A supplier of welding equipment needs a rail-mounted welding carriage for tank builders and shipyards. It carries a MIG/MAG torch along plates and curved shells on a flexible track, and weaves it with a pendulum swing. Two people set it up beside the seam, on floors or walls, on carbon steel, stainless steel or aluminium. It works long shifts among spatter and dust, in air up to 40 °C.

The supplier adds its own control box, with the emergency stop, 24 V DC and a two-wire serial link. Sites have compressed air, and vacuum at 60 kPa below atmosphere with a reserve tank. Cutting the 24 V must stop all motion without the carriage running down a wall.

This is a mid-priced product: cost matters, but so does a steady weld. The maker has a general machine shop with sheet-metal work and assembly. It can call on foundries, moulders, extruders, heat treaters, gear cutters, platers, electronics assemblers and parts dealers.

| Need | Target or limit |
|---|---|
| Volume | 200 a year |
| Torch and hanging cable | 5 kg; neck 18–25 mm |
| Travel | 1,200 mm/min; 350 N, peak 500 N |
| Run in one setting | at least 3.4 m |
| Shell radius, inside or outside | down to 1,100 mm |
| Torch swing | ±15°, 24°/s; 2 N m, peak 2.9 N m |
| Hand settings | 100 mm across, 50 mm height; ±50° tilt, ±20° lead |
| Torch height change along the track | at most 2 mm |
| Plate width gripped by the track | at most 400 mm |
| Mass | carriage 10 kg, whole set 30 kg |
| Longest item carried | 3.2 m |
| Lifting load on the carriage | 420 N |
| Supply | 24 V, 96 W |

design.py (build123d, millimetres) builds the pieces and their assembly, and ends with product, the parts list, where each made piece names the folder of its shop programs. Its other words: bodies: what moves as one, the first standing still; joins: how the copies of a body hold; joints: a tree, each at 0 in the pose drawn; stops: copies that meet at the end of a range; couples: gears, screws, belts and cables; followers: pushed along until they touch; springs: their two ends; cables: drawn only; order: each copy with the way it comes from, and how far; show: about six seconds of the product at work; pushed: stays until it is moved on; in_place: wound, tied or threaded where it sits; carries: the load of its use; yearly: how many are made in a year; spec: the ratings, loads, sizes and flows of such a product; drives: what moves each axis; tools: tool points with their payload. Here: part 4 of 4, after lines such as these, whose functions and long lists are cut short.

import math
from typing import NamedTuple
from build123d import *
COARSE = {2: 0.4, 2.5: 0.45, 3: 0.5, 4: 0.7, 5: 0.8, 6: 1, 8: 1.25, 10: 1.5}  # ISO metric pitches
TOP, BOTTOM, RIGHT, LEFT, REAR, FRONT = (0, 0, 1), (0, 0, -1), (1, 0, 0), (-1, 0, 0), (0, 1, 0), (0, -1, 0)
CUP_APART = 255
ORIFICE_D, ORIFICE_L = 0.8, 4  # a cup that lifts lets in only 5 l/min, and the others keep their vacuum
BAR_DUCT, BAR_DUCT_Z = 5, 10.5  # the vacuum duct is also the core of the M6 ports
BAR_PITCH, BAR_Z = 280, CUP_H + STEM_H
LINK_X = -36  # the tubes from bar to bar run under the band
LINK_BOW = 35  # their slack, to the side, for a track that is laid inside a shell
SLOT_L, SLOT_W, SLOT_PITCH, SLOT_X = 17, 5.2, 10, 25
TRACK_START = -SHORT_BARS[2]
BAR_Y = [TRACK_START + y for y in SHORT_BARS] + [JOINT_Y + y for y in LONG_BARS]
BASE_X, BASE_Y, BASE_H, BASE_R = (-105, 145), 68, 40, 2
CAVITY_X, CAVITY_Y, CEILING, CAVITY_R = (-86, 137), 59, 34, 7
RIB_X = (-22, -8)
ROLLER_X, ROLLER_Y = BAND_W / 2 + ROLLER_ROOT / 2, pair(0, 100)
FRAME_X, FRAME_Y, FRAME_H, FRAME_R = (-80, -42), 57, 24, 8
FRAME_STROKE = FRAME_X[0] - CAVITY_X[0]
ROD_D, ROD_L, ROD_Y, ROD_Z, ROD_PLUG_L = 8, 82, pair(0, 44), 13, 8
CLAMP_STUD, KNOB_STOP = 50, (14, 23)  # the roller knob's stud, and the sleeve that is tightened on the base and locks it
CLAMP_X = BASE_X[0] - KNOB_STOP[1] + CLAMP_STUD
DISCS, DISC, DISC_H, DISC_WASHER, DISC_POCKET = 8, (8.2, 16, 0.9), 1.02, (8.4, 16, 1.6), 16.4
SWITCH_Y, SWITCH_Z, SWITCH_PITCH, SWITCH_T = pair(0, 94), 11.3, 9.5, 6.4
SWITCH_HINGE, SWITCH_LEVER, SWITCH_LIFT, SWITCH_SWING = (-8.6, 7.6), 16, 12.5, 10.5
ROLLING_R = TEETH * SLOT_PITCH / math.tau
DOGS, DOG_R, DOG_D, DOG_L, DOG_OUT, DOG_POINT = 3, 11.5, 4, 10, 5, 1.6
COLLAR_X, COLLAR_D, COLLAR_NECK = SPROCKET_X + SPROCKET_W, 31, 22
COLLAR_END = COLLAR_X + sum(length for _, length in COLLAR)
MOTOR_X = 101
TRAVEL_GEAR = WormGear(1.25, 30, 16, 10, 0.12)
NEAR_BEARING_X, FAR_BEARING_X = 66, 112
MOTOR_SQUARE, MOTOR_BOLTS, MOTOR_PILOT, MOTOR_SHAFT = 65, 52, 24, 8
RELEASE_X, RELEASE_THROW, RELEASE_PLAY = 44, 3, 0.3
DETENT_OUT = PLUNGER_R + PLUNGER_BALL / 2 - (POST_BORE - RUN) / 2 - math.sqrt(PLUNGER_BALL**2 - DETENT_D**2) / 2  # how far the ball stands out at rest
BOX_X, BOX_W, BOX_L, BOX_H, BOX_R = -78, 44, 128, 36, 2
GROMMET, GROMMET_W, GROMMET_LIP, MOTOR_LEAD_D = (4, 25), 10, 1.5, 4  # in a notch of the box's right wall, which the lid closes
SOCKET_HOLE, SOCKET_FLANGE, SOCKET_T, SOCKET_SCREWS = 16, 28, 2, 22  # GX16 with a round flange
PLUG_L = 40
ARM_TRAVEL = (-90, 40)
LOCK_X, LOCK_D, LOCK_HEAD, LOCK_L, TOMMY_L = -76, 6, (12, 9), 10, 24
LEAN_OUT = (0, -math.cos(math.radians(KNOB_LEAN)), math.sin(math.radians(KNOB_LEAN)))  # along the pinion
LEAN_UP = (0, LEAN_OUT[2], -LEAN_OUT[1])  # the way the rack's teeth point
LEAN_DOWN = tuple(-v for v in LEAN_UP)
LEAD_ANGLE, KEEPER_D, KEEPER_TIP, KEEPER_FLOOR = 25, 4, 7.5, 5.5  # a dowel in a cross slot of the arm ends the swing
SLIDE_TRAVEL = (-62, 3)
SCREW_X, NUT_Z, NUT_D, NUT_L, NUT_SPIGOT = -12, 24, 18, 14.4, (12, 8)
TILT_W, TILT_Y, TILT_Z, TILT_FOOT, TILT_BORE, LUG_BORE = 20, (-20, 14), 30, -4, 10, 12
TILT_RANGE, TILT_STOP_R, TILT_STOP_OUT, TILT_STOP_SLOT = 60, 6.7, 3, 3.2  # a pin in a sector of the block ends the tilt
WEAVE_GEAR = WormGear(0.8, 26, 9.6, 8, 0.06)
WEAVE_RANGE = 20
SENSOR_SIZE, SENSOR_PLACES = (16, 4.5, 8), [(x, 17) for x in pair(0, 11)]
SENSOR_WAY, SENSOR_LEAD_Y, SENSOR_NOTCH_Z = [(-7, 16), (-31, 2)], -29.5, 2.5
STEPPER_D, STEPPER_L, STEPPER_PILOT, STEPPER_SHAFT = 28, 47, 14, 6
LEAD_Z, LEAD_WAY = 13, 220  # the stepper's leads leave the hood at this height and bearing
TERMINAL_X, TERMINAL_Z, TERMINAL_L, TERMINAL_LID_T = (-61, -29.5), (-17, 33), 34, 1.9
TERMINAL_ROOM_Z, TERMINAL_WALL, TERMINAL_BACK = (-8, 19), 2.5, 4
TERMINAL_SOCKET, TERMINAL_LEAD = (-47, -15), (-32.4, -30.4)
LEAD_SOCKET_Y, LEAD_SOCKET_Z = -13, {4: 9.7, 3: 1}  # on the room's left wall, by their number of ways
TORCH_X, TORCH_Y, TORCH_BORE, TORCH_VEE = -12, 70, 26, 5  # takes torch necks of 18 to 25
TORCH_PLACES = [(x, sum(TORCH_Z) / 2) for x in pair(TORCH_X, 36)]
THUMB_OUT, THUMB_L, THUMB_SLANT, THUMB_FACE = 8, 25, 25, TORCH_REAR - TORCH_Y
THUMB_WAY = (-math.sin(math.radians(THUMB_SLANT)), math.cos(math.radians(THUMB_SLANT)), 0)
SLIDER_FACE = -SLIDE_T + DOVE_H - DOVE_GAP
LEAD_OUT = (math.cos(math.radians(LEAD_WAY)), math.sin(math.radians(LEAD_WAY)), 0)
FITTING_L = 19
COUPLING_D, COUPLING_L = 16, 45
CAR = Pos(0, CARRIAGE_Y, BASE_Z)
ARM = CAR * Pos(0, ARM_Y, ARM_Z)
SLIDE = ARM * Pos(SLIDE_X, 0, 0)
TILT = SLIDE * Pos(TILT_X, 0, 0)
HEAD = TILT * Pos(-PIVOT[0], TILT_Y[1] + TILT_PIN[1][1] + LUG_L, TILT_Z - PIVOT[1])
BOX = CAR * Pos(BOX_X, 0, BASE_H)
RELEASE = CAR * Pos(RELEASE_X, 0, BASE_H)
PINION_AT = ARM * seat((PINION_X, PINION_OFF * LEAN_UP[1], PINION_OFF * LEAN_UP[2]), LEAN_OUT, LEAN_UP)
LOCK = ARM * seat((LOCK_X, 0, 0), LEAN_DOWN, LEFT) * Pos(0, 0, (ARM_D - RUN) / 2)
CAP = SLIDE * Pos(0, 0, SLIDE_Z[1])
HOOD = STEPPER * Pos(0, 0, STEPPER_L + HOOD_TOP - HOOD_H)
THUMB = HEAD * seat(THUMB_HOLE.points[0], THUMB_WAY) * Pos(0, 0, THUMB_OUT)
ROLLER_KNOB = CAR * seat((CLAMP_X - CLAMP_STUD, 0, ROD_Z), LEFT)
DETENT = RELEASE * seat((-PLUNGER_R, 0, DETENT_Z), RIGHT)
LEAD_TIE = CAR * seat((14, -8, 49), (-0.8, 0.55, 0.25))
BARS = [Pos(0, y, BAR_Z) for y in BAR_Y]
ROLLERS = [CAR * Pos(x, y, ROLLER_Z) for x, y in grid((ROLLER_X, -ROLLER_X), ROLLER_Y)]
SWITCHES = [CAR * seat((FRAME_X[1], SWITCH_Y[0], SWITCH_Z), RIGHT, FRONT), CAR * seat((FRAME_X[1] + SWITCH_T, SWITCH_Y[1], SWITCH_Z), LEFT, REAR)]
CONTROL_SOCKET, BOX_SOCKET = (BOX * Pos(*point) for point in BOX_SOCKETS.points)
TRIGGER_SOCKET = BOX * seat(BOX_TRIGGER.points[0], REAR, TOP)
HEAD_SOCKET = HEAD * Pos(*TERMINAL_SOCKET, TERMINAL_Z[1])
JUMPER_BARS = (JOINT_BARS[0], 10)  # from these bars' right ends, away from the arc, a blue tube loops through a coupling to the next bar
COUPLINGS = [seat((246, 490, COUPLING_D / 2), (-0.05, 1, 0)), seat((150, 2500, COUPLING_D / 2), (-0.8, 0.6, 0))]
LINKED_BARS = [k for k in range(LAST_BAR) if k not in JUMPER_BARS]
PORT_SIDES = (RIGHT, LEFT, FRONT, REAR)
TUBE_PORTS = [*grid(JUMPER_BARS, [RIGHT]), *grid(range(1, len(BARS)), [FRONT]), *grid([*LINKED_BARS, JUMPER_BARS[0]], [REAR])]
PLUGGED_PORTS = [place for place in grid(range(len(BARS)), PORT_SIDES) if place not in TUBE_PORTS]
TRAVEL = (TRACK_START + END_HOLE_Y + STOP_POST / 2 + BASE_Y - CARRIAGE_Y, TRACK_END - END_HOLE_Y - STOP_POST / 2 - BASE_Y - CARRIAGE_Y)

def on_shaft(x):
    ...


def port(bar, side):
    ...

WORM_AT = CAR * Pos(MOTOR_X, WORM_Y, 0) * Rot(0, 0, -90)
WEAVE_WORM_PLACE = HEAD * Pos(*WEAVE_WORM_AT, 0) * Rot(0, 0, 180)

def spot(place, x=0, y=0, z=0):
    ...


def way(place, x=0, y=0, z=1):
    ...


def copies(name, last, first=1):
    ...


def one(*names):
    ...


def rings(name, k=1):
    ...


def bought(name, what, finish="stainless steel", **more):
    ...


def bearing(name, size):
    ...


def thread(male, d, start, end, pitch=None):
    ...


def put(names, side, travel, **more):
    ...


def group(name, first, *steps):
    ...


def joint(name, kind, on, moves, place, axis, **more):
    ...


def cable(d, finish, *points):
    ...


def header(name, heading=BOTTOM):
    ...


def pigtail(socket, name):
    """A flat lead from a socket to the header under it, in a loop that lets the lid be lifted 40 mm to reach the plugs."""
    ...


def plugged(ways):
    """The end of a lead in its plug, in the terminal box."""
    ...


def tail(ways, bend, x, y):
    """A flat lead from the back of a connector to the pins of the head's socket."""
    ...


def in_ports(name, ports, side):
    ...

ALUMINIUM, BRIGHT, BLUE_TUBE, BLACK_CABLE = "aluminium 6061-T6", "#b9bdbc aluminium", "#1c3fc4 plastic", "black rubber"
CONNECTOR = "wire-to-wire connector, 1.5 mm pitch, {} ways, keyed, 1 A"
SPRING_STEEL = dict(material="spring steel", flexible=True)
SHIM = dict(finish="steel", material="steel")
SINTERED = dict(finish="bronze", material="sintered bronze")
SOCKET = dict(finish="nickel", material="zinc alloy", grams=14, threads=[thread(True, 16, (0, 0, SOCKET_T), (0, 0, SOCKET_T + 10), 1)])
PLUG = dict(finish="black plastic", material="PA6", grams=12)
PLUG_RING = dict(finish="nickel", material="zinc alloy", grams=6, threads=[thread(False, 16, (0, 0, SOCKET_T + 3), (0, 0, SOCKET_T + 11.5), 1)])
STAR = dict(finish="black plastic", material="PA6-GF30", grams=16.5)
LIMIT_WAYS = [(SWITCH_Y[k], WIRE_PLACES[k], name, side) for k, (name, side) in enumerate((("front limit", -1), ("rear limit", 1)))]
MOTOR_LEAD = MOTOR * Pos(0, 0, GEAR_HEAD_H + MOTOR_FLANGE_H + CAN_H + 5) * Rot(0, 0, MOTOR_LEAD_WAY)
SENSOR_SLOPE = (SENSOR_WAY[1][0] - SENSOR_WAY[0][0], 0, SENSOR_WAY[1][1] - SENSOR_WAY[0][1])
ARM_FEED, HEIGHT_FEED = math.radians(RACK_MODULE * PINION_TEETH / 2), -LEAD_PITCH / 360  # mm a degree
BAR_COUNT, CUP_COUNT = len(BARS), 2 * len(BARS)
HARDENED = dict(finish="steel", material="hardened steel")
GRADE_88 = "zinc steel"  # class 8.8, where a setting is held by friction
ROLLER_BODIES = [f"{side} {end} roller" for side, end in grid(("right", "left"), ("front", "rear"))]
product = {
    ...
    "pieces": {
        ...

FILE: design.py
        **bought("Trigger socket", "flanged panel socket GX16, 2 pins, 7 A", **SOCKET),
        **bought("Trigger cap", "screw-on dust cap GX16", "nickel", material="zinc alloy", grams=8, threads=[thread(False, 16, (0, 0, SOCKET_T + 1), (0, 0, SOCKET_T + 10), 1)]),
        **bought("Control plug", "moulded cable plug GX16, 5 contacts, 5 A", **PLUG),
        **bought("Control plug ring", "moulded cable plug GX16, 5 contacts, 5 A", **PLUG_RING),
        **bought("Head plug", "moulded cable plug GX16, 8 contacts, 5 A", **PLUG),
        **bought("Head plug ring", "moulded cable plug GX16, 8 contacts, 5 A", **PLUG_RING),
        **bought("Stepper socket", CONNECTOR.format(4), "white plastic", material="PA6", grams=0.4),
        **bought("Stepper plug", CONNECTOR.format(4), "white plastic", material="PA6", grams=0.25),
        **bought("Sensor socket", CONNECTOR.format(3), "white plastic", material="PA6", grams=0.3),
        **bought("Sensor plug", CONNECTOR.format(3), "white plastic", material="PA6", grams=0.2),
        **bought("Slot grommet", "slit slide-in grommet and strain relief, for a notch of 10 and a cable of 4, silicone", "black rubber", material="silicone", grams=0.9),
        **bought("Lead bush", "slit grommet 10 x 6, bore 2.4, silicone", "black rubber", material="silicone", grams=0.6),
        **bought("Cable tie", "cable tie 2.5 x 100, nylon, 80 N", "black plastic", material="pa66", grams=0.3, flexible=True),
        **bought("Roller knob", "star knob 40, M8x50 stud, DIN 6336", **STAR),
        **bought("Roller knob stud", "star knob 40, M8x50 stud, DIN 6336", "zinc steel", material="steel", grams=28, threads=[thread(True, 8, (0, 0, 0), (0, 0, -CLAMP_STUD))]),
        **bought("Height knob", "star knob 40, M8 threaded bush, DIN 6336", **STAR),
        **bought("Height knob bush", "star knob 40, M8 threaded bush, DIN 6336", "zinc steel", material="steel", grams=4, threads=[thread(False, 8, (0, 0, 0), (0, 0, 14))]),
        **bought("Thumb screw", "knurled thumb screw DIN 464 M6 x 25, head 24 x 15", material="stainless steel 303", grams=30.8, threads=[thread(True, 6, (0, 0, 0), (0, 0, -THUMB_L))]),
        **bearing("Roller bearing", "626"), **bearing("Shaft bearing", "6001"), **bearing("Worm foot bearing", "608"), **bearing("Worm neck bearing", "6902"),
        **bearing("Weave bearing", "6800"), **bearing("Weave foot bearing", "684"), **bearing("Weave neck bearing", "608"),
        **bought("Frame bush", "sintered bronze bush 8 x 12 x 12", grams=5, **SINTERED),
        **bought("Cap bush", "sintered bronze bush 8 x 12 x 8", grams=3.3, **SINTERED),
        **bought("Sprocket bush", "sintered bronze bush 10 x 14 x 10", grams=5, **SINTERED),
        **bought("Guide rod", "hardened and ground shaft 8 h6 x 82", "steel", material="hardened shaft steel", grams=32),
        **bought("Roller axle", "shoulder screw 6 x 25, M5, ISO 7379, 12.9", "blackened steel", material="alloy steel 12.9", grams=9.3, threads=[thread(True, 5, (0, 0, -2.4), (0, 0, -9.5))]),
        **bought("Roller spacer", "spacer washer 6 x 10 x 2, steel", "steel", material="steel", grams=0.8),
        **bought("Bearing spacer", "spacer washer 6 x 10 x 2, steel", "steel", material="steel", grams=0.8),
        **bought("Wheel shim", "shim ring 12 x 18 x 1, steel, DIN 988", grams=1.1, **SHIM),
        **bought("Thrust washer", "shim ring 8 x 14 x 1, steel, DIN 988", grams=0.8, **SHIM),
        **bought("Worm shim", "shim ring 20 x 28 x 0.3, steel, DIN 988", grams=0.7, **SHIM),
        **bought("Weave worm shim", "shim ring 16 x 22 x 0.2, steel, DIN 988", grams=0.28, **SHIM),
        **bought("Weave shim", "shim ring 10 x 13 x 0.5, steel", grams=0.21, **SHIM),
        **bought("Collar key", "parallel key DIN6885 A 4 x 4 x 10, steel C45", "steel", material="steel C45", grams=1.1),
        **bought("Wheel key", "parallel key DIN6885 A 4 x 4 x 16, steel C45", "steel", material="steel C45", grams=1.9),
        **bought("Sprocket circlip", "shaft circlip DIN 471 10 x 1, groove 9.6 x 1.1", "blackened steel", grams=0.4, **SPRING_STEEL),
        **bought("Worm circlip", "shaft circlip DIN 471 15 x 1, groove 14.3 x 1.1", "blackened steel", grams=0.72, **SPRING_STEEL),
        **bought("Weave worm circlip", "shaft circlip DIN 471 8 x 0.8, groove 7.6 x 0.9", "blackened steel", grams=0.235, **SPRING_STEEL),
        **bought("Worm wave washer", "wave spring washer for bearing 608, 21.6 x 17.8 x 0.3, 30 N", "steel", grams=0.28, **SPRING_STEEL),
        **bought("Weave wave washer", "wave spring washer for bearing 684, 8.8 x 7 x 0.1, 8 N", "steel", grams=0.02, **SPRING_STEEL),
        **bought("Disc spring", "disc spring DIN 2093 A, 16 x 8.2 x 0.9, 1010 N", "blackened steel", material="spring steel 51CrV4", grams=1.05),
        **bought("Release cross pin", "slotted spring pin ISO 8752 3 x 24, heavy duty", "blackened steel", grams=0.8, **SPRING_STEEL),
        **bought("Bracket cross pin", "slotted spring pin ISO 8752 3 x 24, heavy duty", "steel", grams=0.8, **SPRING_STEEL),
        **bought("Tilt stop pin", "slotted spring pin ISO 8752 3 x 8, heavy duty", "steel", grams=0.3, **SPRING_STEEL),
        **bought("Plate washer", "large washer ISO 7093 M5, 5.3 x 15 x 1.2", material="stainless steel", grams=1.5),
        **bought("Tilt washer", "clamping washer DIN 6340 M6, 6.4 x 17 x 3, hardened", "zinc steel", material="steel C45", grams=4.6),
        **bought("Board spacer", "round spacer M3 x 4, bore 3.2, outside 6, nylon", "white plastic", material="PA6", grams=0.1),
        **bought("Thermal pad", "thermal gap pad 12 x 20 x 5, soft silicone, 3 W/mK, insulating, adhesive on one side", "grey rubber", material="silicone", grams=3.4),
        **bought("Height wave washer", "DIN137 M8"), **bought("Jam nut", "ISO4035 M8"), **bought("Disc washer", "ISO7089 M8"), **bought("Release washer", "ISO7089 M10", "blackened steel"),
        **bought("Plate dowel", "ISO2338 5x16", "blackened steel"), **bought("Release pin", "ISO2338 4x10"), **bought("Tommy bar", "ISO2338 3x24"),
        **bought("Block dowel", "ISO2338 5x12"), **bought("Tilt dowel", "ISO2338 4x12"), **bought("Housing dowel", "ISO2338 5x12"),
        **bought("Joint dowel", "ISO2338 4x6"), **bought("Release stop pin", "ISO2338 3x8"),
        **bought("Stop pin", "hardened dowel ISO 8734 4 m6 x 30", grams=3, **HARDENED),
        **bought("Clutch pin", "hardened locating pin 4 m6 x 10, with a 90 degree nose", grams=0.9, **HARDENED),
        **bought("Keeper dowel", "hardened pull dowel 4 m6 x 16, tapped M2", grams=1.5, **HARDENED),
        **bought("Block diamond pin", "hardened diamond locating pin, shank 5 m6 x 6, head 4.98 x 6", grams=1.5, **HARDENED),
        **bought("Tilt diamond pin", "hardened diamond locating pin, shank 4 m6 x 6, head 3.98 x 6", grams=1, **HARDENED),
        **bought("Housing cap", "press-in sealing cap, cup type, 12 x 3.5, stainless", material="stainless steel 304", grams=0.8),
        **bought("Case cap", "press-in sealing cap, cup type, 6 x 3, stainless", material="stainless steel 304", grams=0.2),
        **bought("Duct plug", "ISO4026 M6x6"), **bought("Rod plug", "ISO4026 M10x8"), **bought("Knob set screw", "ISO4026 M4x12"), **bought("Gib screw", "ISO4026 M4x8"),
        **bought("Band screw", "ISO7380 M5x25"), **bought("Joint screw", "ISO7380 M5x10"), **bought("Stop screw", "ISO7380 M5x12"), **bought("Handle screw", "ISO7380 M5x16"),
        **bought("Edge screw", "ISO7380 M3x6"), **bought("Socket screw", "ISO7380 M2.5x6"), **bought("Sensor screw", "ISO7380 M2.5x8"), **bought("Case screw", "ISO4762 M3x40"), **bought("Terminal lid screw", "ISO7380 M3x8"),
        **bought("Housing screw", "ISO10642 M5x16"), **bought("Plate screw", "ISO10642 M5x16"), **bought("Grip screw", "ISO10642 M5x20"),
        **bought("Deck screw", "ISO10642 M3x10"), **bought("Weave motor screw", "ISO10642 M3x8"), **bought("Hood screw", "ISO10642 M3x8", "blackened steel"),
        **bought("Switch screw", "ISO4762 M2x12"), **bought("Post screw", "ISO4762 M3x16", "blackened steel"), **bought("Board screw", "ISO4762 M3x10"),
        **bought("Lid screw", "ISO4762 M4x10"), **bought("Terminal screw", "ISO4762 M4x10"), **bought("Cap screw", "ISO4762 M4x12"), **bought("Box screw", "ISO4762 M4x40"),
        **bought("Plate bolt", "ISO4762 M5x16", "blackened steel"), **bought("Block screw", "ISO4762 M5x16", "blackened steel"), **bought("Clamp screw", "ISO4762 M5x20", GRADE_88),
        **bought("Tilt block screw", "ISO4762 M5x25"), **bought("Lead angle screw", "ISO4762 M5x30", GRADE_88), **bought("Swing screw", "ISO4762 M5x40"),
        **bought("Torch clamp screw", "ISO4762 M5x40"), **bought("Motor screw", "ISO4762 M5x50"), **bought("Tilt screw", "ISO4762 M6x16", GRADE_88),
    },
    "bodies": {
        "track": one("Short band", "Long band"),
        "carriage": [
            *one("Base", "Gear housing", "Housing dowel", "Housing cap", "Gear lid", "Worm foot bearing outer", "Worm wave washer", "Worm neck bearing outer", "Worm shim",
                 "Motor plate", "Plate washer", "Plate bolt", "Plate dowel", "Motor gear head", "Motor flange", "Motor can", "Motor cap",
                 "Release post", "Release washer", "Detent plunger", "Grip", "Junction box", "Box lid", "Drive board", "Thermal pad", "Slot grommet", "Cable tie",
                 "Control socket", "Control plug", "Control plug ring", "Trigger socket", "Trigger cap", "Head socket", "Head plug", "Head plug ring",
                 "Arm block", "Block dowel", "Block diamond pin", "Arm liner", "Guide key", "Pinion bush"),
            *copies("Roller bearing inner", 4), *copies("Roller spacer", 2), *copies("Bearing spacer", 2), *copies("Roller axle", 2), *copies("Guide rod", 2), *copies("Rod plug", 2), *copies("Frame spring", 2),
            *copies("Housing screw", 3), *copies("Lid screw", 4), *copies("Shaft bearing outer", 2), *copies("Plate screw", 2), *copies("Motor screw", 4), *copies("Post screw", 2),
            *copies("Handle post", 2), *copies("Handle screw", 4), *copies("Grip screw", 2), *copies("Box screw", 4), *copies("Board spacer", 4), *copies("Board screw", 4),
            *copies("Socket screw", 6), *copies("Block screw", 3), *copies("Lead bush", 2)],
        "roller frame": [*one("Roller frame", "Thrust pin", "Disc washer"), *copies("Disc spring", DISCS), *copies("Frame bush", 4), *copies("Limit switch", 2), *copies("Switch screw", 4),
                         *copies("Roller bearing inner", 8, 5), *copies("Roller spacer", 4, 3), *copies("Bearing spacer", 4, 3), *copies("Roller axle", 4, 3)],
        "roller knob": one("Roller knob", "Roller knob stud", "Knob stop"),
        **{name: [f"Roller-{k}", *copies("Roller bearing outer", 2 * k, 2 * k - 1)] for k, name in enumerate(ROLLER_BODIES, 1)},
        "front lever": ["Limit lever-1"], "rear lever": ["Limit lever-2"],
        "sprocket": one("Sprocket", "Sprocket bush"),
        "drive shaft": [*one("Drive shaft", "Travel wheel", "Wheel shim", "Collar key", "Wheel key", "Clutch spring", "Sprocket circlip"), *copies("Shaft bearing inner", 2)],
        "clutch collar": ["Clutch collar-1", *copies("Clutch pin", DOGS)],
        "travel worm": one("Travel worm", "Motor shaft", "Worm foot bearing inner", "Worm neck bearing inner", "Worm circlip"),
        "release knob": one("Release knob", "Release shaft", "Release pin", "Release stop pin", "Release cross pin"),
        "detent ball": one("Detent ball"),
        "arm": one("Cross arm"),
        "arm knob": one("Pinion", "Arm knob", "Knob set screw"),
        "arm lock": one("Lock screw", "Tommy bar"),
        "slide": [*one("Slide body", "Arm clamp", "Lead angle screw", "Keeper dowel", "Gib", "Slide cap", "Cap bush", "Height wave washer"),
                  *copies("Clamp screw", 2), *copies("Gib screw", 3), *copies("Cap screw", 2)],

        "height knob": one("Lead screw", "Thrust washer", "Jam nut", "Height knob", "Height knob bush"),
        "slider": [*one("Slider", "Lead nut", "Tilt block", "Tilt dowel", "Tilt diamond pin"), *copies("Tilt block screw", 2)],
        "head": [*one("Head bracket", "Tilt pin", "Tilt stop pin", "Tilt washer", "Tilt screw", "Bracket cross pin", "Weave case", "Case cap", "Weave cover", "Home sensor", "Weave foot bearing outer",
                      "Weave wave washer", "Weave neck bearing outer", "Weave worm shim", "Motor deck", "Weave motor", "Motor hood",
                      "Terminal box", "Stepper socket", "Stepper plug", "Sensor socket", "Sensor plug", "Terminal lid"),
                 "Head socket-2", "Head plug-2", "Head plug ring-2", *copies("Socket screw", 8, 7), *copies("Case screw", 4), *copies("Sensor screw", 2),
                 *copies("Weave bearing outer", 2), *copies("Deck screw", 4), *copies("Weave motor screw", 2), *copies("Hood screw", 2), *copies("Terminal screw", 2),
                 *copies("Terminal lid screw", 4)],
        "weave worm": one("Weave worm", "Weave motor shaft", "Weave foot bearing inner", "Weave neck bearing inner", "Weave worm circlip"),
        "torch holder": [*one("Weave shaft", "Weave wheel", "Weave shim", "Stop pin", "Insulating sleeve", "Swing block", "Swing screw", "Torch clamp"),
                         *copies("Weave bearing inner", 2), *copies("Torch clamp screw", 2)],
        "thumb screw": one("Thumb screw"),
    },
    "joins": [
        *[[f"Roller bearing outer-{k}", f"Roller-{(k + 1) // 2}", "press"] for k in range(1, 9)],
        *[[name, "Roller frame-1", "press"] for name in copies("Frame bush", 4)],
        *[[name, "Clutch collar-1", "press"] for name in copies("Clutch pin", DOGS)],
        *[[name, "Joint nut plate-1", "press"] for name in copies("Joint dowel", 2)],
        *[[name, "Drive shaft-1", "press"] for name in copies("Shaft bearing inner", 2)],
        *[[name, "Weave shaft-1", "press"] for name in copies("Weave bearing inner", 2)],
        *[[name, "Base-1", "press"] for name in (*one("Block dowel", "Block diamond pin"), *copies("Lead bush", 2))],
        *[[name, "Slider-1", "press"] for name in one("Tilt dowel", "Tilt diamond pin")],
        *[[*one(part, host), "press"] for part, host in (
            ("Worm foot bearing inner", "Travel worm"), ("Worm neck bearing inner", "Travel worm"), ("Weave foot bearing inner", "Weave worm"),
            ("Weave neck bearing inner", "Weave worm"), ("Plate dowel", "Base"), ("Release pin", "Release shaft"), ("Release cross pin", "Release knob"),
            ("Sprocket bush", "Sprocket"), ("Pinion bush", "Arm block"), ("Tommy bar", "Lock screw"), ("Cap bush", "Slide cap"), ("Tilt pin", "Head bracket"),
            ("Bracket cross pin", "Head bracket"), ("Stop pin", "Weave wheel"), ("Keeper dowel", "Arm clamp"), ("Tilt stop pin", "Tilt pin"),
            ("Housing dowel", "Base"), ("Release stop pin", "Release shaft"), ("Housing cap", "Gear housing"), ("Case cap", "Weave case"))],
        [*one("Arm liner", "Arm block"), "glue"],  # with retaining compound
        [*one("Thermal pad", "Base"), "glue"],  # by its adhesive side
        *[[name, "Terminal box-1", "glue"] for name in one("Stepper socket", "Sensor socket")],
        *[[f"Cup stem-{k}", host, "glue"] for k in range(1, CUP_COUNT + 1) for host in (f"Vacuum cup-{k}", f"Crossbar-{(k + 1) // 2}")],
        *[[f"Duct plug-{k}", f"Crossbar-{bar + 1}", "glue"] for k, (bar, _) in enumerate(PLUGGED_PORTS, 1)],
        *[[name, "Slide body-1", "glue"] for name in copies("Gib screw", 3)],
        *[[f"Roller axle-{k}", "Base-1" if k < 3 else "Roller frame-1", "glue"] for k in range(1, 5)],
        *[[name, "Grip-1", "glue"] for name in copies("Grip screw", 2)], [*one("Knob set screw", "Arm knob"), "glue"],
        [*one("Knob stop", "Roller knob stud"), "glue"], [*one("Detent plunger", "Release post"), "glue"],
        [*one("Swing block", "Insulating sleeve"), "clamp"], [*one("Insulating sleeve", "Weave shaft"), "clamp"],
    ],
    "joints": [
        joint("travel", "slide", "track", "carriage", CAR, REAR, range=TRAVEL),
        joint("sprocket", "hinge", "carriage", "sprocket", on_shaft(SLOT_X), RIGHT),
        joint("drive shaft", "hinge", "carriage", "drive shaft", on_shaft(MOTOR_X), RIGHT),
        joint("travel worm", "hinge", "carriage", "travel worm", WORM_AT, TOP),
        joint("release", "hinge", "carriage", "release knob", RELEASE, TOP, range=[0, 180], holds_by=one("Detent ball", "Release shaft")),
        joint("detent", "slide", "carriage", "detent ball", DETENT, LEFT, range=[0, DETENT_OUT]),
        joint("clutch", "slide", "drive shaft", "clutch collar", on_shaft(COLLAR_X), RIGHT, range=[0, 2 * RELEASE_THROW - RELEASE_PLAY]),
        joint("roller screw", "screw", "carriage", "roller knob", ROLLER_KNOB, RIGHT, pitch=COARSE[8], range=[360 * (BASE_X[0] - CLAMP_X - 1) / COARSE[8], 0], comes_out=True,
              holds_by=one("Knob stop", "Base")),
        joint("roller frame", "slide", "carriage", "roller frame", CAR * Pos(-ROLLER_X, 0, ROD_Z), RIGHT, range=[-FRAME_STROKE, 0]),
        *[joint(name, "hinge", "carriage" if k < 2 else "roller frame", name, ROLLERS[k], TOP) for k, name in enumerate(ROLLER_BODIES)],
        *[joint(f"{end} limit", "hinge", "roller frame", f"{end} lever", place * Pos(*SWITCH_HINGE, SWITCH_T / 2), way(place, z=-1), range=[0, SWITCH_SWING])
          for end, place in zip(("front", "rear"), SWITCHES)],
        joint("arm lock", "screw", "carriage", "arm lock", LOCK, LEAN_DOWN, pitch=COARSE[LOCK_D], range=[0, 360 * LOCK_L / COARSE[LOCK_D]], comes_out=True),
        joint("arm knob", "hinge", "carriage", "arm knob", PINION_AT, LEAN_OUT, range=[end / ARM_FEED for end in ARM_TRAVEL], after={"arm lock": 180}),
        joint("cross slide", "slide", "carriage", "arm", ARM, RIGHT, range=ARM_TRAVEL, after={"arm lock": 180}, holds_by=one("Lock screw", "Cross arm")),
        joint("lead angle", "hinge", "arm", "slide", SLIDE, RIGHT, range=[-LEAD_ANGLE, LEAD_ANGLE], holds_by=one("Arm clamp", "Cross arm")),
        joint("height knob", "hinge", "slide", "height knob", CAP * Pos(SCREW_X, 0, 0), TOP, range=sorted(end / HEIGHT_FEED for end in SLIDE_TRAVEL)),
        joint("height slide", "slide", "slide", "slider", SLIDE * Pos(SLIDER_FACE, 0, NUT_Z), TOP, range=SLIDE_TRAVEL),
        joint("head tilt", "hinge", "slider", "head", TILT * Pos(0, 0, TILT_Z), REAR, range=[-TILT_RANGE, TILT_RANGE], holds_by=one("Tilt washer", "Tilt block")),
        joint("weave", "hinge", "head", "torch holder", HEAD, REAR, range=[-WEAVE_RANGE, WEAVE_RANGE]),
        joint("weave worm", "hinge", "head", "weave worm", WEAVE_WORM_PLACE, TOP),
        joint("torch screw", "screw", "torch holder", "thumb screw", THUMB, way(THUMB, z=-1), pitch=COARSE[6], range=[360 * (THUMB_OUT - THUMB_L - 1) / COARSE[6], 360 * THUMB_OUT / COARSE[6]], comes_out=True),
    ],
    "stops": [
        {"joint": "travel", "at": TRAVEL[0], "between": ["Base-1", "End stop-1"]},
        {"joint": "travel", "at": TRAVEL[1], "between": ["Base-1", "End stop-2"]},
        *[{"joint": "release", "at": end, "between": one("Release stop pin", "Release post")} for end in (0, 180)],
        {"joint": "roller screw", "at": 0, "between": one("Knob stop", "Base")},
        *[{"joint": "cross slide", "at": end, "between": one("Cross arm", "Guide key")} for end in ARM_TRAVEL],
        *[{"joint": "lead angle", "at": end, "between": one("Keeper dowel", "Cross arm")} for end in (-LEAD_ANGLE, LEAD_ANGLE)],
        *[{"joint": "head tilt", "at": end, "between": one("Tilt stop pin", "Tilt block")} for end in (-TILT_RANGE, TILT_RANGE)],
        {"joint": "height slide", "at": SLIDE_TRAVEL[0], "between": one("Lead nut", "Slide body")},
        {"joint": "height slide", "at": SLIDE_TRAVEL[1], "between": one("Slider", "Slide cap")},
    ],
    "couples": [
        {"follows": "sprocket", "drive": "travel", "ratio": -math.degrees(1 / ROLLING_R), "between": one("Sprocket", "Short band")},  # and in the long band
        {"follows": "drive shaft", "drive": "sprocket", "ratio": 1, "between": one("Clutch pin", "Sprocket")},  # a pin clutch, which the release knob parts
        {"follows": "travel worm", "drive": "drive shaft", "ratio": -TRAVEL_GEAR.teeth, "between": one("Travel worm", "Travel wheel")},
        {"follows": "weave worm", "drive": "weave", "ratio": -WEAVE_GEAR.teeth, "between": one("Weave worm", "Weave wheel")},
        {"follows": "cross slide", "drive": "arm knob", "ratio": ARM_FEED, "between": one("Cross arm", "Pinion")},
        {"follows": "height slide", "drive": "height knob", "ratio": HEIGHT_FEED, "between": one("Lead nut", "Lead screw")},
    ],
    "followers": [
        {"joint": "clutch", "between": one("Clutch collar", "Release pin"), "pushed": True},
        {"joint": "detent", "between": one("Detent ball", "Release shaft"), "toward": -1},
        {"joint": "roller frame", "between": one("Thrust pin", "Roller knob stud"), "toward": -1},
        {"joint": "front limit", "between": ["Limit lever-1", "End stop-1"], "toward": -1},
        {"joint": "rear limit", "between": ["Limit lever-2", "End stop-2"], "toward": -1},
    ],
    "springs": [
        *[{"copy": f"Frame spring-{k}", "from": ["roller frame", spot(CAR, FRAME_X[1], y, ROD_Z)], "to": ["carriage", spot(CAR, RIB_X[0], y, ROD_Z)]} for k, y in enumerate(ROD_Y, 1)],
        {"copy": "Clutch spring-1", "from": ["clutch collar", spot(on_shaft(COLLAR_END))], "to": ["drive shaft", spot(on_shaft(NEAR_BEARING_X))]},
    ],
    "drives": [
        {"joint": "travel", "by": one("Motor gear head", "Motor shaft"), "rated": 350, "peak": 500, "speed": 20, "brake": True},
        {"joint": "weave", "by": one("Weave motor", "Weave motor shaft"), "rated": 2, "peak": 2.9, "speed": 24, "brake": False},
    ],
    "carries": [{"on": one("Torch clamp"), "newtons": 50}],
    "tools": [{"on": "Torch clamp-1", "at": spot(HEAD, TORCH_X, TORCH_Y, TORCH_PLACES[0][1]), "payload_kg": 5}],
    # 24 V, 4 A: from the control box, through its latching stop button, by the control cable (5 cores: 24 V, 0 V, RS-485 A and B, screen) to J1 and fuse F1.
    #     The button cuts this rail, so both motors stop, the brake closes and the trigger relay drops; the vacuum pump has a supply of its own.
    # 5 V, 0.1 A: regulator U1, for the controller U2, the transceiver U3, the encoder and the relay.
    # Travel motor, 1.9 A, limited to 2.5 A: bridge U4, by the motor lead from J3; the same lead carries its Hall encoder to U2, and its screen ends on the ninth pin.
    # Travel brake, 24 V, 0.33 A: transistor Q1, by two cores of the motor lead; it opens only while the motor is driven.
    #     It is laid in the box's notch with its plug on, and the lid squeezes its grommet.
    # Weave motor, 0.7 A at the crest of each phase: bridges U5 and U6, by J2, the head cable, the 4-way connector and the red leads.
    #     Its 5.6 ohm windings give off 2.7 W, through the hood, which is screwed to its back, and through the deck.
    # Home sensor, 24 V, 10 mA: an input of U2, by its lead, the 3-way connector, the head cable and J2.
    # Limit switches, normally closed: inputs of U2, by their leads to J4 and J5.
    # Arc trigger: contact of relay K1, by J6 to the socket in the junction box's rear wall.
    # Unlike leads have unlike plugs: control 6 ways, motor 9, head 8, trigger 3, limit switches 2.
    "cables": [
        cable(7, "#3a3c3e rubber", ("carriage", spot(CONTROL_SOCKET, z=SOCKET_T + PLUG_L), TOP), ("carriage", (-81, -48, 259), FRONT), ("carriage", (-62, -128, 192), (0.15, -0.5, -0.85)),
              ("carriage", (-57, -172, 105), (0, -0.55, -0.8)), ("carriage", (-56, -240, 74), FRONT), ("carriage", (-56, -460, 74), FRONT)),
        cable(6.5, BLACK_CABLE, ("carriage", spot(BOX_SOCKET, z=SOCKET_T + PLUG_L), TOP), ("carriage", (-74, 35, 305), TOP), ("slide", (-163, 8, 419), (-1, -0.3, 0)),
              ("head", (-285, -20, 310), (-0.3, -0.05, -1)), ("head", spot(HEAD_SOCKET, z=SOCKET_T + PLUG_L), BOTTOM)),
        cable(MOTOR_LEAD_D, BLACK_CABLE, ("carriage", spot(MOTOR_LEAD, MOTOR_SQUARE / 2 + 3), way(MOTOR_LEAD, 1, 0, 0)), ("carriage", spot(CAR, 55, 4, 125), (0, -0.2, -1)),
              ("carriage", spot(CAR, 58, -12, 66), (0, -0.3, -1)), ("carriage", spot(CAR, 40, -24, BASE_H + 3), LEFT), ("carriage", spot(LEAD_TIE), way(LEAD_TIE)),
              ("carriage", spot(BOX, BOX_W / 2 + 14, *GROMMET), LEFT), ("carriage", spot(BOX, BOX_W / 2 - 7, *GROMMET), LEFT), header("motor")),
        pigtail(CONTROL_SOCKET, "control"), pigtail(BOX_SOCKET, "head"),
        cable(1.6, "red plastic", ("carriage", spot(TRIGGER_SOCKET, 4, 0, -10), FRONT), ("carriage", spot(BOX, 7, 47, 24), RIGHT), ("carriage", spot(BOX, 13.5, 41, 25), FRONT),
              ("carriage", spot(BOX, 7.5, 35, 25), LEFT), ("carriage", spot(BOX, -1, 40, 23), (-0.7, 0.7, -0.3)), header("trigger")),
        *[cable(2, BLACK_CABLE, ("roller frame", spot(CAR, FRAME_X[1] + SWITCH_T / 2, y + 0.8 * side, SWITCH_Z + 9.3), TOP), ("roller frame", spot(CAR, FRAME_X[1] - 6, y + 2 * side, FRAME_H + 4.5), LEFT),
                ("carriage", spot(CAR, hole[0] + 8, hole[1], FRAME_H + 4), LEFT), ("carriage", spot(CAR, *hole, CEILING + 2), TOP),
                ("carriage", spot(CAR, *hole, BASE_H + 13), TOP), ("carriage", spot(CAR, hole[0], hole[1] - 6.5 * side, BASE_H + 19.5), (0, -side, 0)), header(name))
          for y, hole, name, side in LIMIT_WAYS],
        cable(2.4, "#a3202a plastic", ("head", spot(HOOD, LEAD_OUT[0] * STEPPER_D / 2, LEAD_OUT[1] * STEPPER_D / 2, LEAD_Z), LEAD_OUT),
              ("head", spot(HEAD, *TERMINAL_LEAD, TERMINAL_Z[1] + 8), BOTTOM), ("head", spot(HEAD, *TERMINAL_LEAD, TERMINAL_ROOM_Z[1] - 1), BOTTOM),
              ("head", spot(HEAD, -40, -31.5, 10), LEFT), ("head", spot(HEAD, -49, -32.5, LEAD_SOCKET_Z[4]), LEFT), plugged(4)),
        cable(2, BLACK_CABLE, ("head", spot(HEAD, -SENSOR_SIZE[0] / 2, SENSOR_LEAD_Y, 15.4), SENSOR_SLOPE), ("head", spot(HEAD, -27, SENSOR_LEAD_Y, 4.3), SENSOR_SLOPE),
              ("head", spot(HEAD, -33, SENSOR_LEAD_Y, SENSOR_NOTCH_Z), LEFT), ("head", spot(HEAD, -49.5, -32, LEAD_SOCKET_Z[3]), LEFT), plugged(3)),
        tail(4, (-48.5, -12, 15.5), -2, 1), tail(3, (-46, -12.5, 7), 1, 2),
        # Vacuum, -60 kPa: from the pump's hose to the short band's last bar, and from bar to bar. Each cup holds about 400 N, and draws through its own orifice.
        # The pump stands apart, with its tank, its check valve and a switch in the stop circuit that opens when the vacuum fails.
        # On a wall, the shop's safety chains go round the handle and round a crossbar.
        *[cable(6, BLUE_TUBE, ("track", spot(port(k, RIGHT), z=FITTING_L), RIGHT), ("track", *bow), ("track", spot(place, z=-COUPLING_L), way(place)))
          for k, place, bow in zip(JUMPER_BARS, COUPLINGS, (((240, 370, 18), (0.3, 1, -0.25)), ((215, 2415, 28), (0, 1, -0.45))))],
        cable(6, BLUE_TUBE, ("track", spot(COUPLINGS[0], z=COUPLING_L), way(COUPLINGS[0])), ("track", (150, 622, 40), (-1, 0, 0.15)), ("track", (-2, 618, 52), (-1, 0.1, 0)),
              ("track", spot(port(JUMPER_BARS[0] + 1, FRONT), z=FITTING_L), REAR)),
        cable(6, BLUE_TUBE, ("track", spot(COUPLINGS[1], z=COUPLING_L), way(COUPLINGS[1])), ("track", (-22, 2585, 40), (-0.5, 0.8, 0.4)),
              ("track", spot(port(JUMPER_BARS[1] + 1, FRONT), z=FITTING_L), REAR)),
        cable(6, BLUE_TUBE, ("track", spot(port(JUMPER_BARS[0], REAR), z=FITTING_L), REAR), ("track", (-62, 365, 42), (0, 1, -0.3)), ("track", (-15, 410, 15), (1, 0, -0.3)),
              ("track", (25, 360, 3), FRONT), ("track", (25, TRACK_START, 3), FRONT)),
        *[cable(6, BLUE_TUBE, ("track", spot(port(k, REAR), z=FITTING_L), REAR), ("track", spot(BARS[k], LINK_X + LINK_BOW, BAR_PITCH / 2, BAR_DUCT_Z), REAR),
                ("track", spot(port(k + 1, FRONT), z=FITTING_L), REAR)) for k in LINKED_BARS],
    ],
    "order": [
        {"put": copies("Vacuum cup", CUP_COUNT)}, put(copies("Cup stem", CUP_COUNT), TOP, 20), put(copies("Crossbar", BAR_COUNT), TOP, 20),
        *[put(in_ports("Duct plug", PLUGGED_PORTS, side) + in_ports("Tube fitting", TUBE_PORTS, side), side, 15) for side in PORT_SIDES],
        put(copies("Spacer", BAR_COUNT - 2) + copies("Joint spacer", 2), TOP, 20),
        group("leaf", "Joint nut plate-1", put(copies("Joint dowel", 2), TOP, 10)), put("@leaf", TOP, 15),
        put("Short band-1", TOP, 20), put("Long band-1", TOP, 20), put(copies("Band screw", 2 * BAR_COUNT), TOP, 35),
        put("Joint plate-1", TOP, 15), put(copies("Joint screw", 8) + copies("Edge screw", 4), TOP, 20),
        put(copies("End stop", 2), TOP, 20), put(copies("Stop screw", 4), BOTTOM, 20),
        *[put([f"Coupling socket-{k}", f"Coupling plug-{k}"], TOP, 30) for k in (1, 2)],

        group("sprocket", "Sprocket-1", put("Sprocket bush-1", RIGHT, 15)),
        group("clutch", "Clutch collar-1", put(copies("Clutch pin", DOGS), LEFT, 10)),
        group("drive shaft", "Drive shaft-1", put(rings("Shaft bearing", 1), LEFT, 65), put("Wheel key-1", REAR, 10), put("Travel wheel-1", RIGHT, 30),
              put("Wheel shim-1", RIGHT, 15), put(rings("Shaft bearing", 2), RIGHT, 15)),
        group("worm gear", "Gear housing-1", put("Worm wave washer-1", TOP, 55), put(rings("Worm foot bearing"), TOP, 55), put("@drive shaft", RIGHT, 115), put("Gear lid-1", RIGHT, 20),
              put(copies("Lid screw", 4), RIGHT, 15), put("Travel worm-1", TOP, 50, lead=TRAVEL_GEAR.lead, at=spot(WORM_AT)), put("Worm shim-1", TOP, 15),
              put(rings("Worm neck bearing"), TOP, 15), put("Worm circlip-1", TOP, 6), put("Housing cap-1", BOTTOM, 10), put("Clutch spring-1", LEFT, 55),
              put("Collar key-1", REAR, 10), put("@clutch", LEFT, 35), put("@sprocket", LEFT, 20), put("Sprocket circlip-1", LEFT, 6)),
        group("roller frame", "Roller frame-1", put(copies("Frame bush", 2), LEFT, 20), put(copies("Frame bush", 4, 3), RIGHT, 20),
              put("Disc washer-1", LEFT, 20), *[put(name, LEFT, 20) for name in copies("Disc spring", DISCS)[::-1]], put("Thrust pin-1", LEFT, 28),
              put(["Limit switch-1", "Limit lever-1"], RIGHT, 10), put(["Limit switch-2", "Limit lever-2"], RIGHT, 10), put(copies("Switch screw", 4), RIGHT, 15)),
        group("roller knob", one("Roller knob", "Roller knob stud"), put("Knob stop-1", RIGHT, 55)),
        group("release", "Release shaft-1", put("Release pin-1", BOTTOM, 10), put("Release stop pin-1", LEFT, 10), put("Release post-1", TOP, 90),
              put(one("Detent plunger", "Detent ball"), LEFT, 15)),
        group("junction box", "Junction box-1", put("Trigger socket-1", REAR, 15), put(copies("Socket screw", 6, 5), REAR, 15), put("Trigger cap-1", REAR, 15)),
        group("box lid", "Box lid-1", put(one("Control socket", "Head socket"), TOP, 15), put(copies("Socket screw", 4), TOP, 15)),
        group("lock", "Lock screw-1", put("Tommy bar-1", LEFT, 15)),
        group("arm", "Cross arm-1", put("Arm liner-1", LEFT, 135), put("Guide key-1", BOTTOM, 12)),
        group("cross slide", "Arm block-1", put("@arm", LEFT, 205), put("Pinion-1", LEAN_OUT, 35), put("Pinion bush-1", LEAN_OUT, 25),
              put("Arm knob-1", LEAN_OUT, 15), put("Knob set screw-1", LEAN_UP, 20), put("@lock", LEAN_DOWN, 12)),
        group("carriage", "Base-1", put("Housing dowel-1", TOP, 15), put("@worm gear", BOTTOM, 45), put(copies("Housing screw", 3), TOP, 20),
              put("@roller frame", BOTTOM, 35), put(copies("Frame spring", 2), BOTTOM, 25),
              put(copies("Guide rod", 2), LEFT, 90), put(copies("Rod plug", 2), LEFT, 12), put("@roller knob", LEFT, 35),
              put("Plate dowel-1", TOP, 15), put("Motor plate-1", TOP, 20), put(copies("Plate screw", 2), TOP, 20), put("Plate washer-1", TOP, 10), put("Plate bolt-1", TOP, 20),
              put(one("Motor gear head", "Motor flange", "Motor can", "Motor cap", "Motor shaft"), TOP, 30), put(copies("Motor screw", 4), TOP, 160),
              put("@release", TOP, 25), put(copies("Post screw", 2), TOP, 65), put("Release washer-1", TOP, 45), put("Release knob-1", TOP, 45),
              put("Release cross pin-1", REAR, 20), put(copies("Lead bush", 2), TOP, 10), put(copies("Board spacer", 4), TOP, 10),
              put("Thermal pad-1", TOP, 10), put("Drive board-1", TOP, 10), put(copies("Board screw", 4), TOP, 15),
              put("@junction box", TOP, 25), put("Slot grommet-1", TOP, 20), put("@box lid", TOP, 25), put(copies("Box screw", 4), TOP, 45),
              {"put": ["Cable tie-1"], "in_place": "tied"},
              put("Handle post-1", FRONT, 15), put(copies("Handle screw", 2), FRONT, 20), put("Handle post-2", REAR, 15), put(copies("Handle screw", 4, 3), REAR, 20),
              put("Grip-1", TOP, 35), put("Grip screw-1", FRONT, 25), put("Grip screw-2", REAR, 25),
              put(one("Block dowel", "Block diamond pin"), FRONT, 12), put("@cross slide", FRONT, 30), put(copies("Block screw", 3), FRONT, 60)),
        put("@carriage", TOP, 60),
        *[group(name, f"Roller-{k}", put(rings("Roller bearing", 2 * k - 1), BOTTOM, 10), put(f"Bearing spacer-{k}", TOP, 10),
                put(rings("Roller bearing", 2 * k), TOP, 10), put(f"Roller spacer-{k}", TOP, 5))
          for k, name in enumerate(ROLLER_BODIES, 1)],
        *[put(f"@{name}", FRONT if k % 2 == 0 else REAR, 0, path=[[0, 45 if k % 2 else -45, 0], [12 if k < 2 else -12, 0, 0]]) for k, name in enumerate(ROLLER_BODIES)],
        put(copies("Roller axle", 4), BOTTOM, 38),

        group("slider", "Slider-1", put("Lead nut-1", RIGHT, 12), put(one("Tilt dowel", "Tilt diamond pin"), LEFT, 12), put("Tilt block-1", LEFT, 10), put(copies("Tilt block screw", 2), LEFT, 32)),
        group("slide cap", "Slide cap-1", put("Cap bush-1", TOP, 12)),
        group("height slide", "Slide body-1", put("Arm clamp-1", RIGHT, 10), put(copies("Clamp screw", 2), RIGHT, 30), put("Gib-1", TOP, 100), put(copies("Gib screw", 3), REAR, 12),
              put("@slider", TOP, 55), put("Lead screw-1", TOP, 90), put("Thrust washer-1", TOP, 30), put("@slide cap", TOP, 30), put(copies("Cap screw", 2), TOP, 20),
              put("Height wave washer-1", TOP, 20), put("Jam nut-1", TOP, 20), put(one("Height knob", "Height knob bush"), TOP, 20), put("Lead angle screw-1", REAR, 35)),
        put("@height slide", LEFT, 25), put("Keeper dowel-1", BOTTOM, 20),

        group("weave shaft", "Weave shaft-1", put("Weave wheel-1", FRONT, 28), put("Stop pin-1", TOP, 20), put("Weave shim-1", FRONT, 10),
              put(rings("Weave bearing", 1), FRONT, 10), put(rings("Weave bearing", 2), REAR, 50)),
        group("weave motor", "Motor deck-1", put(one("Weave motor", "Weave motor shaft"), TOP, 15), put(copies("Weave motor screw", 2), BOTTOM, 12)),
        group("weave cover", "Weave cover-1", put("Home sensor-1", REAR, 10), put(copies("Sensor screw", 2), FRONT, 12)),
        group("torch holder", "Swing block-1", put("Insulating sleeve-1", FRONT, 40), put("Torch clamp-1", REAR, 10), put(copies("Torch clamp screw", 2), REAR, 55),
              put("Thumb screw-1", THUMB_WAY, 22), put("Swing screw-1", TOP, 45)),
        group("oscillator", "Head bracket-1", put("Tilt pin-1", FRONT, 28), put("Bracket cross pin-1", TOP, 30), put("Tilt stop pin-1", FRONT, 40),
              put("Weave case-1", FRONT, 15), put("Weave wave washer-1", TOP, 50), put(rings("Weave foot bearing"), TOP, 50),
              put("@weave shaft", FRONT, 85), put("Weave worm-1", TOP, 48, lead=WEAVE_GEAR.lead, at=spot(WEAVE_WORM_PLACE)), put("Weave worm shim-1", TOP, 15),
              put(rings("Weave neck bearing"), TOP, 15), put("Weave worm circlip-1", TOP, 6), put("Case cap-1", BOTTOM, 10),
              put("@weave cover", FRONT, 15), put(copies("Case screw", 4), FRONT, 45), put("@weave motor", TOP, 15), put(copies("Deck screw", 4), TOP, 60),
              put("Terminal box-1", FRONT, 45), put(copies("Terminal screw", 2), FRONT, 45),
              put(one("Stepper socket", "Stepper plug"), FRONT, 25), put(one("Sensor socket", "Sensor plug"), FRONT, 25),
              put("Head socket-2", TOP, 15), put(copies("Socket screw", 8, 7), TOP, 18),
              put("Motor hood-1", TOP, 55), put(copies("Hood screw", 2), TOP, 12), put("Terminal lid-1", FRONT, 10), put(copies("Terminal lid screw", 4), FRONT, 12),
              put("@torch holder", REAR, 40)),
        put("@oscillator", REAR, 40), put("Tilt washer-1", FRONT, 10), put("Tilt screw-1", FRONT, 20),
        put(one("Control plug", "Control plug ring"), TOP, 20), put(one("Head plug", "Head plug ring"), TOP, 20), put(["Head plug-2", "Head plug ring-2"], TOP, 20),
    ],
    "show": [
        {"move": {"arm lock": 180}, "seconds": 0.3},
        {"move": {"arm knob": -45 / ARM_FEED}, "seconds": 0.7},
        {"move": {"height knob": -36 / HEIGHT_FEED, "head tilt": -20, "lead angle": 8, "arm lock": 0}, "seconds": 1},
        *[{"move": {"travel": -40 * k, "weave": 12 * (-1) ** k}, "seconds": 0.6, "steady": True} for k in range(1, 9)],
    ],
    "spec": {
        "grams": 26400,
        "volts": 24, "watts": 96,
        "loads": [{"on": "Grip-1", "newtons": 420, "way": list(TOP)},  # three times the carriage with its payload
                  {"joint": "weave", "newton_metres": 2.9}, {"joint": "travel", "newtons": 500}],
        "flows": [{"of": "air", "bar": 0.6, "bore": 3, "in": spot(port(1, FRONT), z=FITTING_L - 1), "out": spot(port(1, REAR), z=FITTING_L - 1)},
                  {"of": "air", "bar": 0.6, "bore": ORIFICE_D, "in": [CUP_APART / 2, BAR_Y[0], 4], "out": spot(port(0, REAR), z=FITTING_L - 1)}],
    },
}
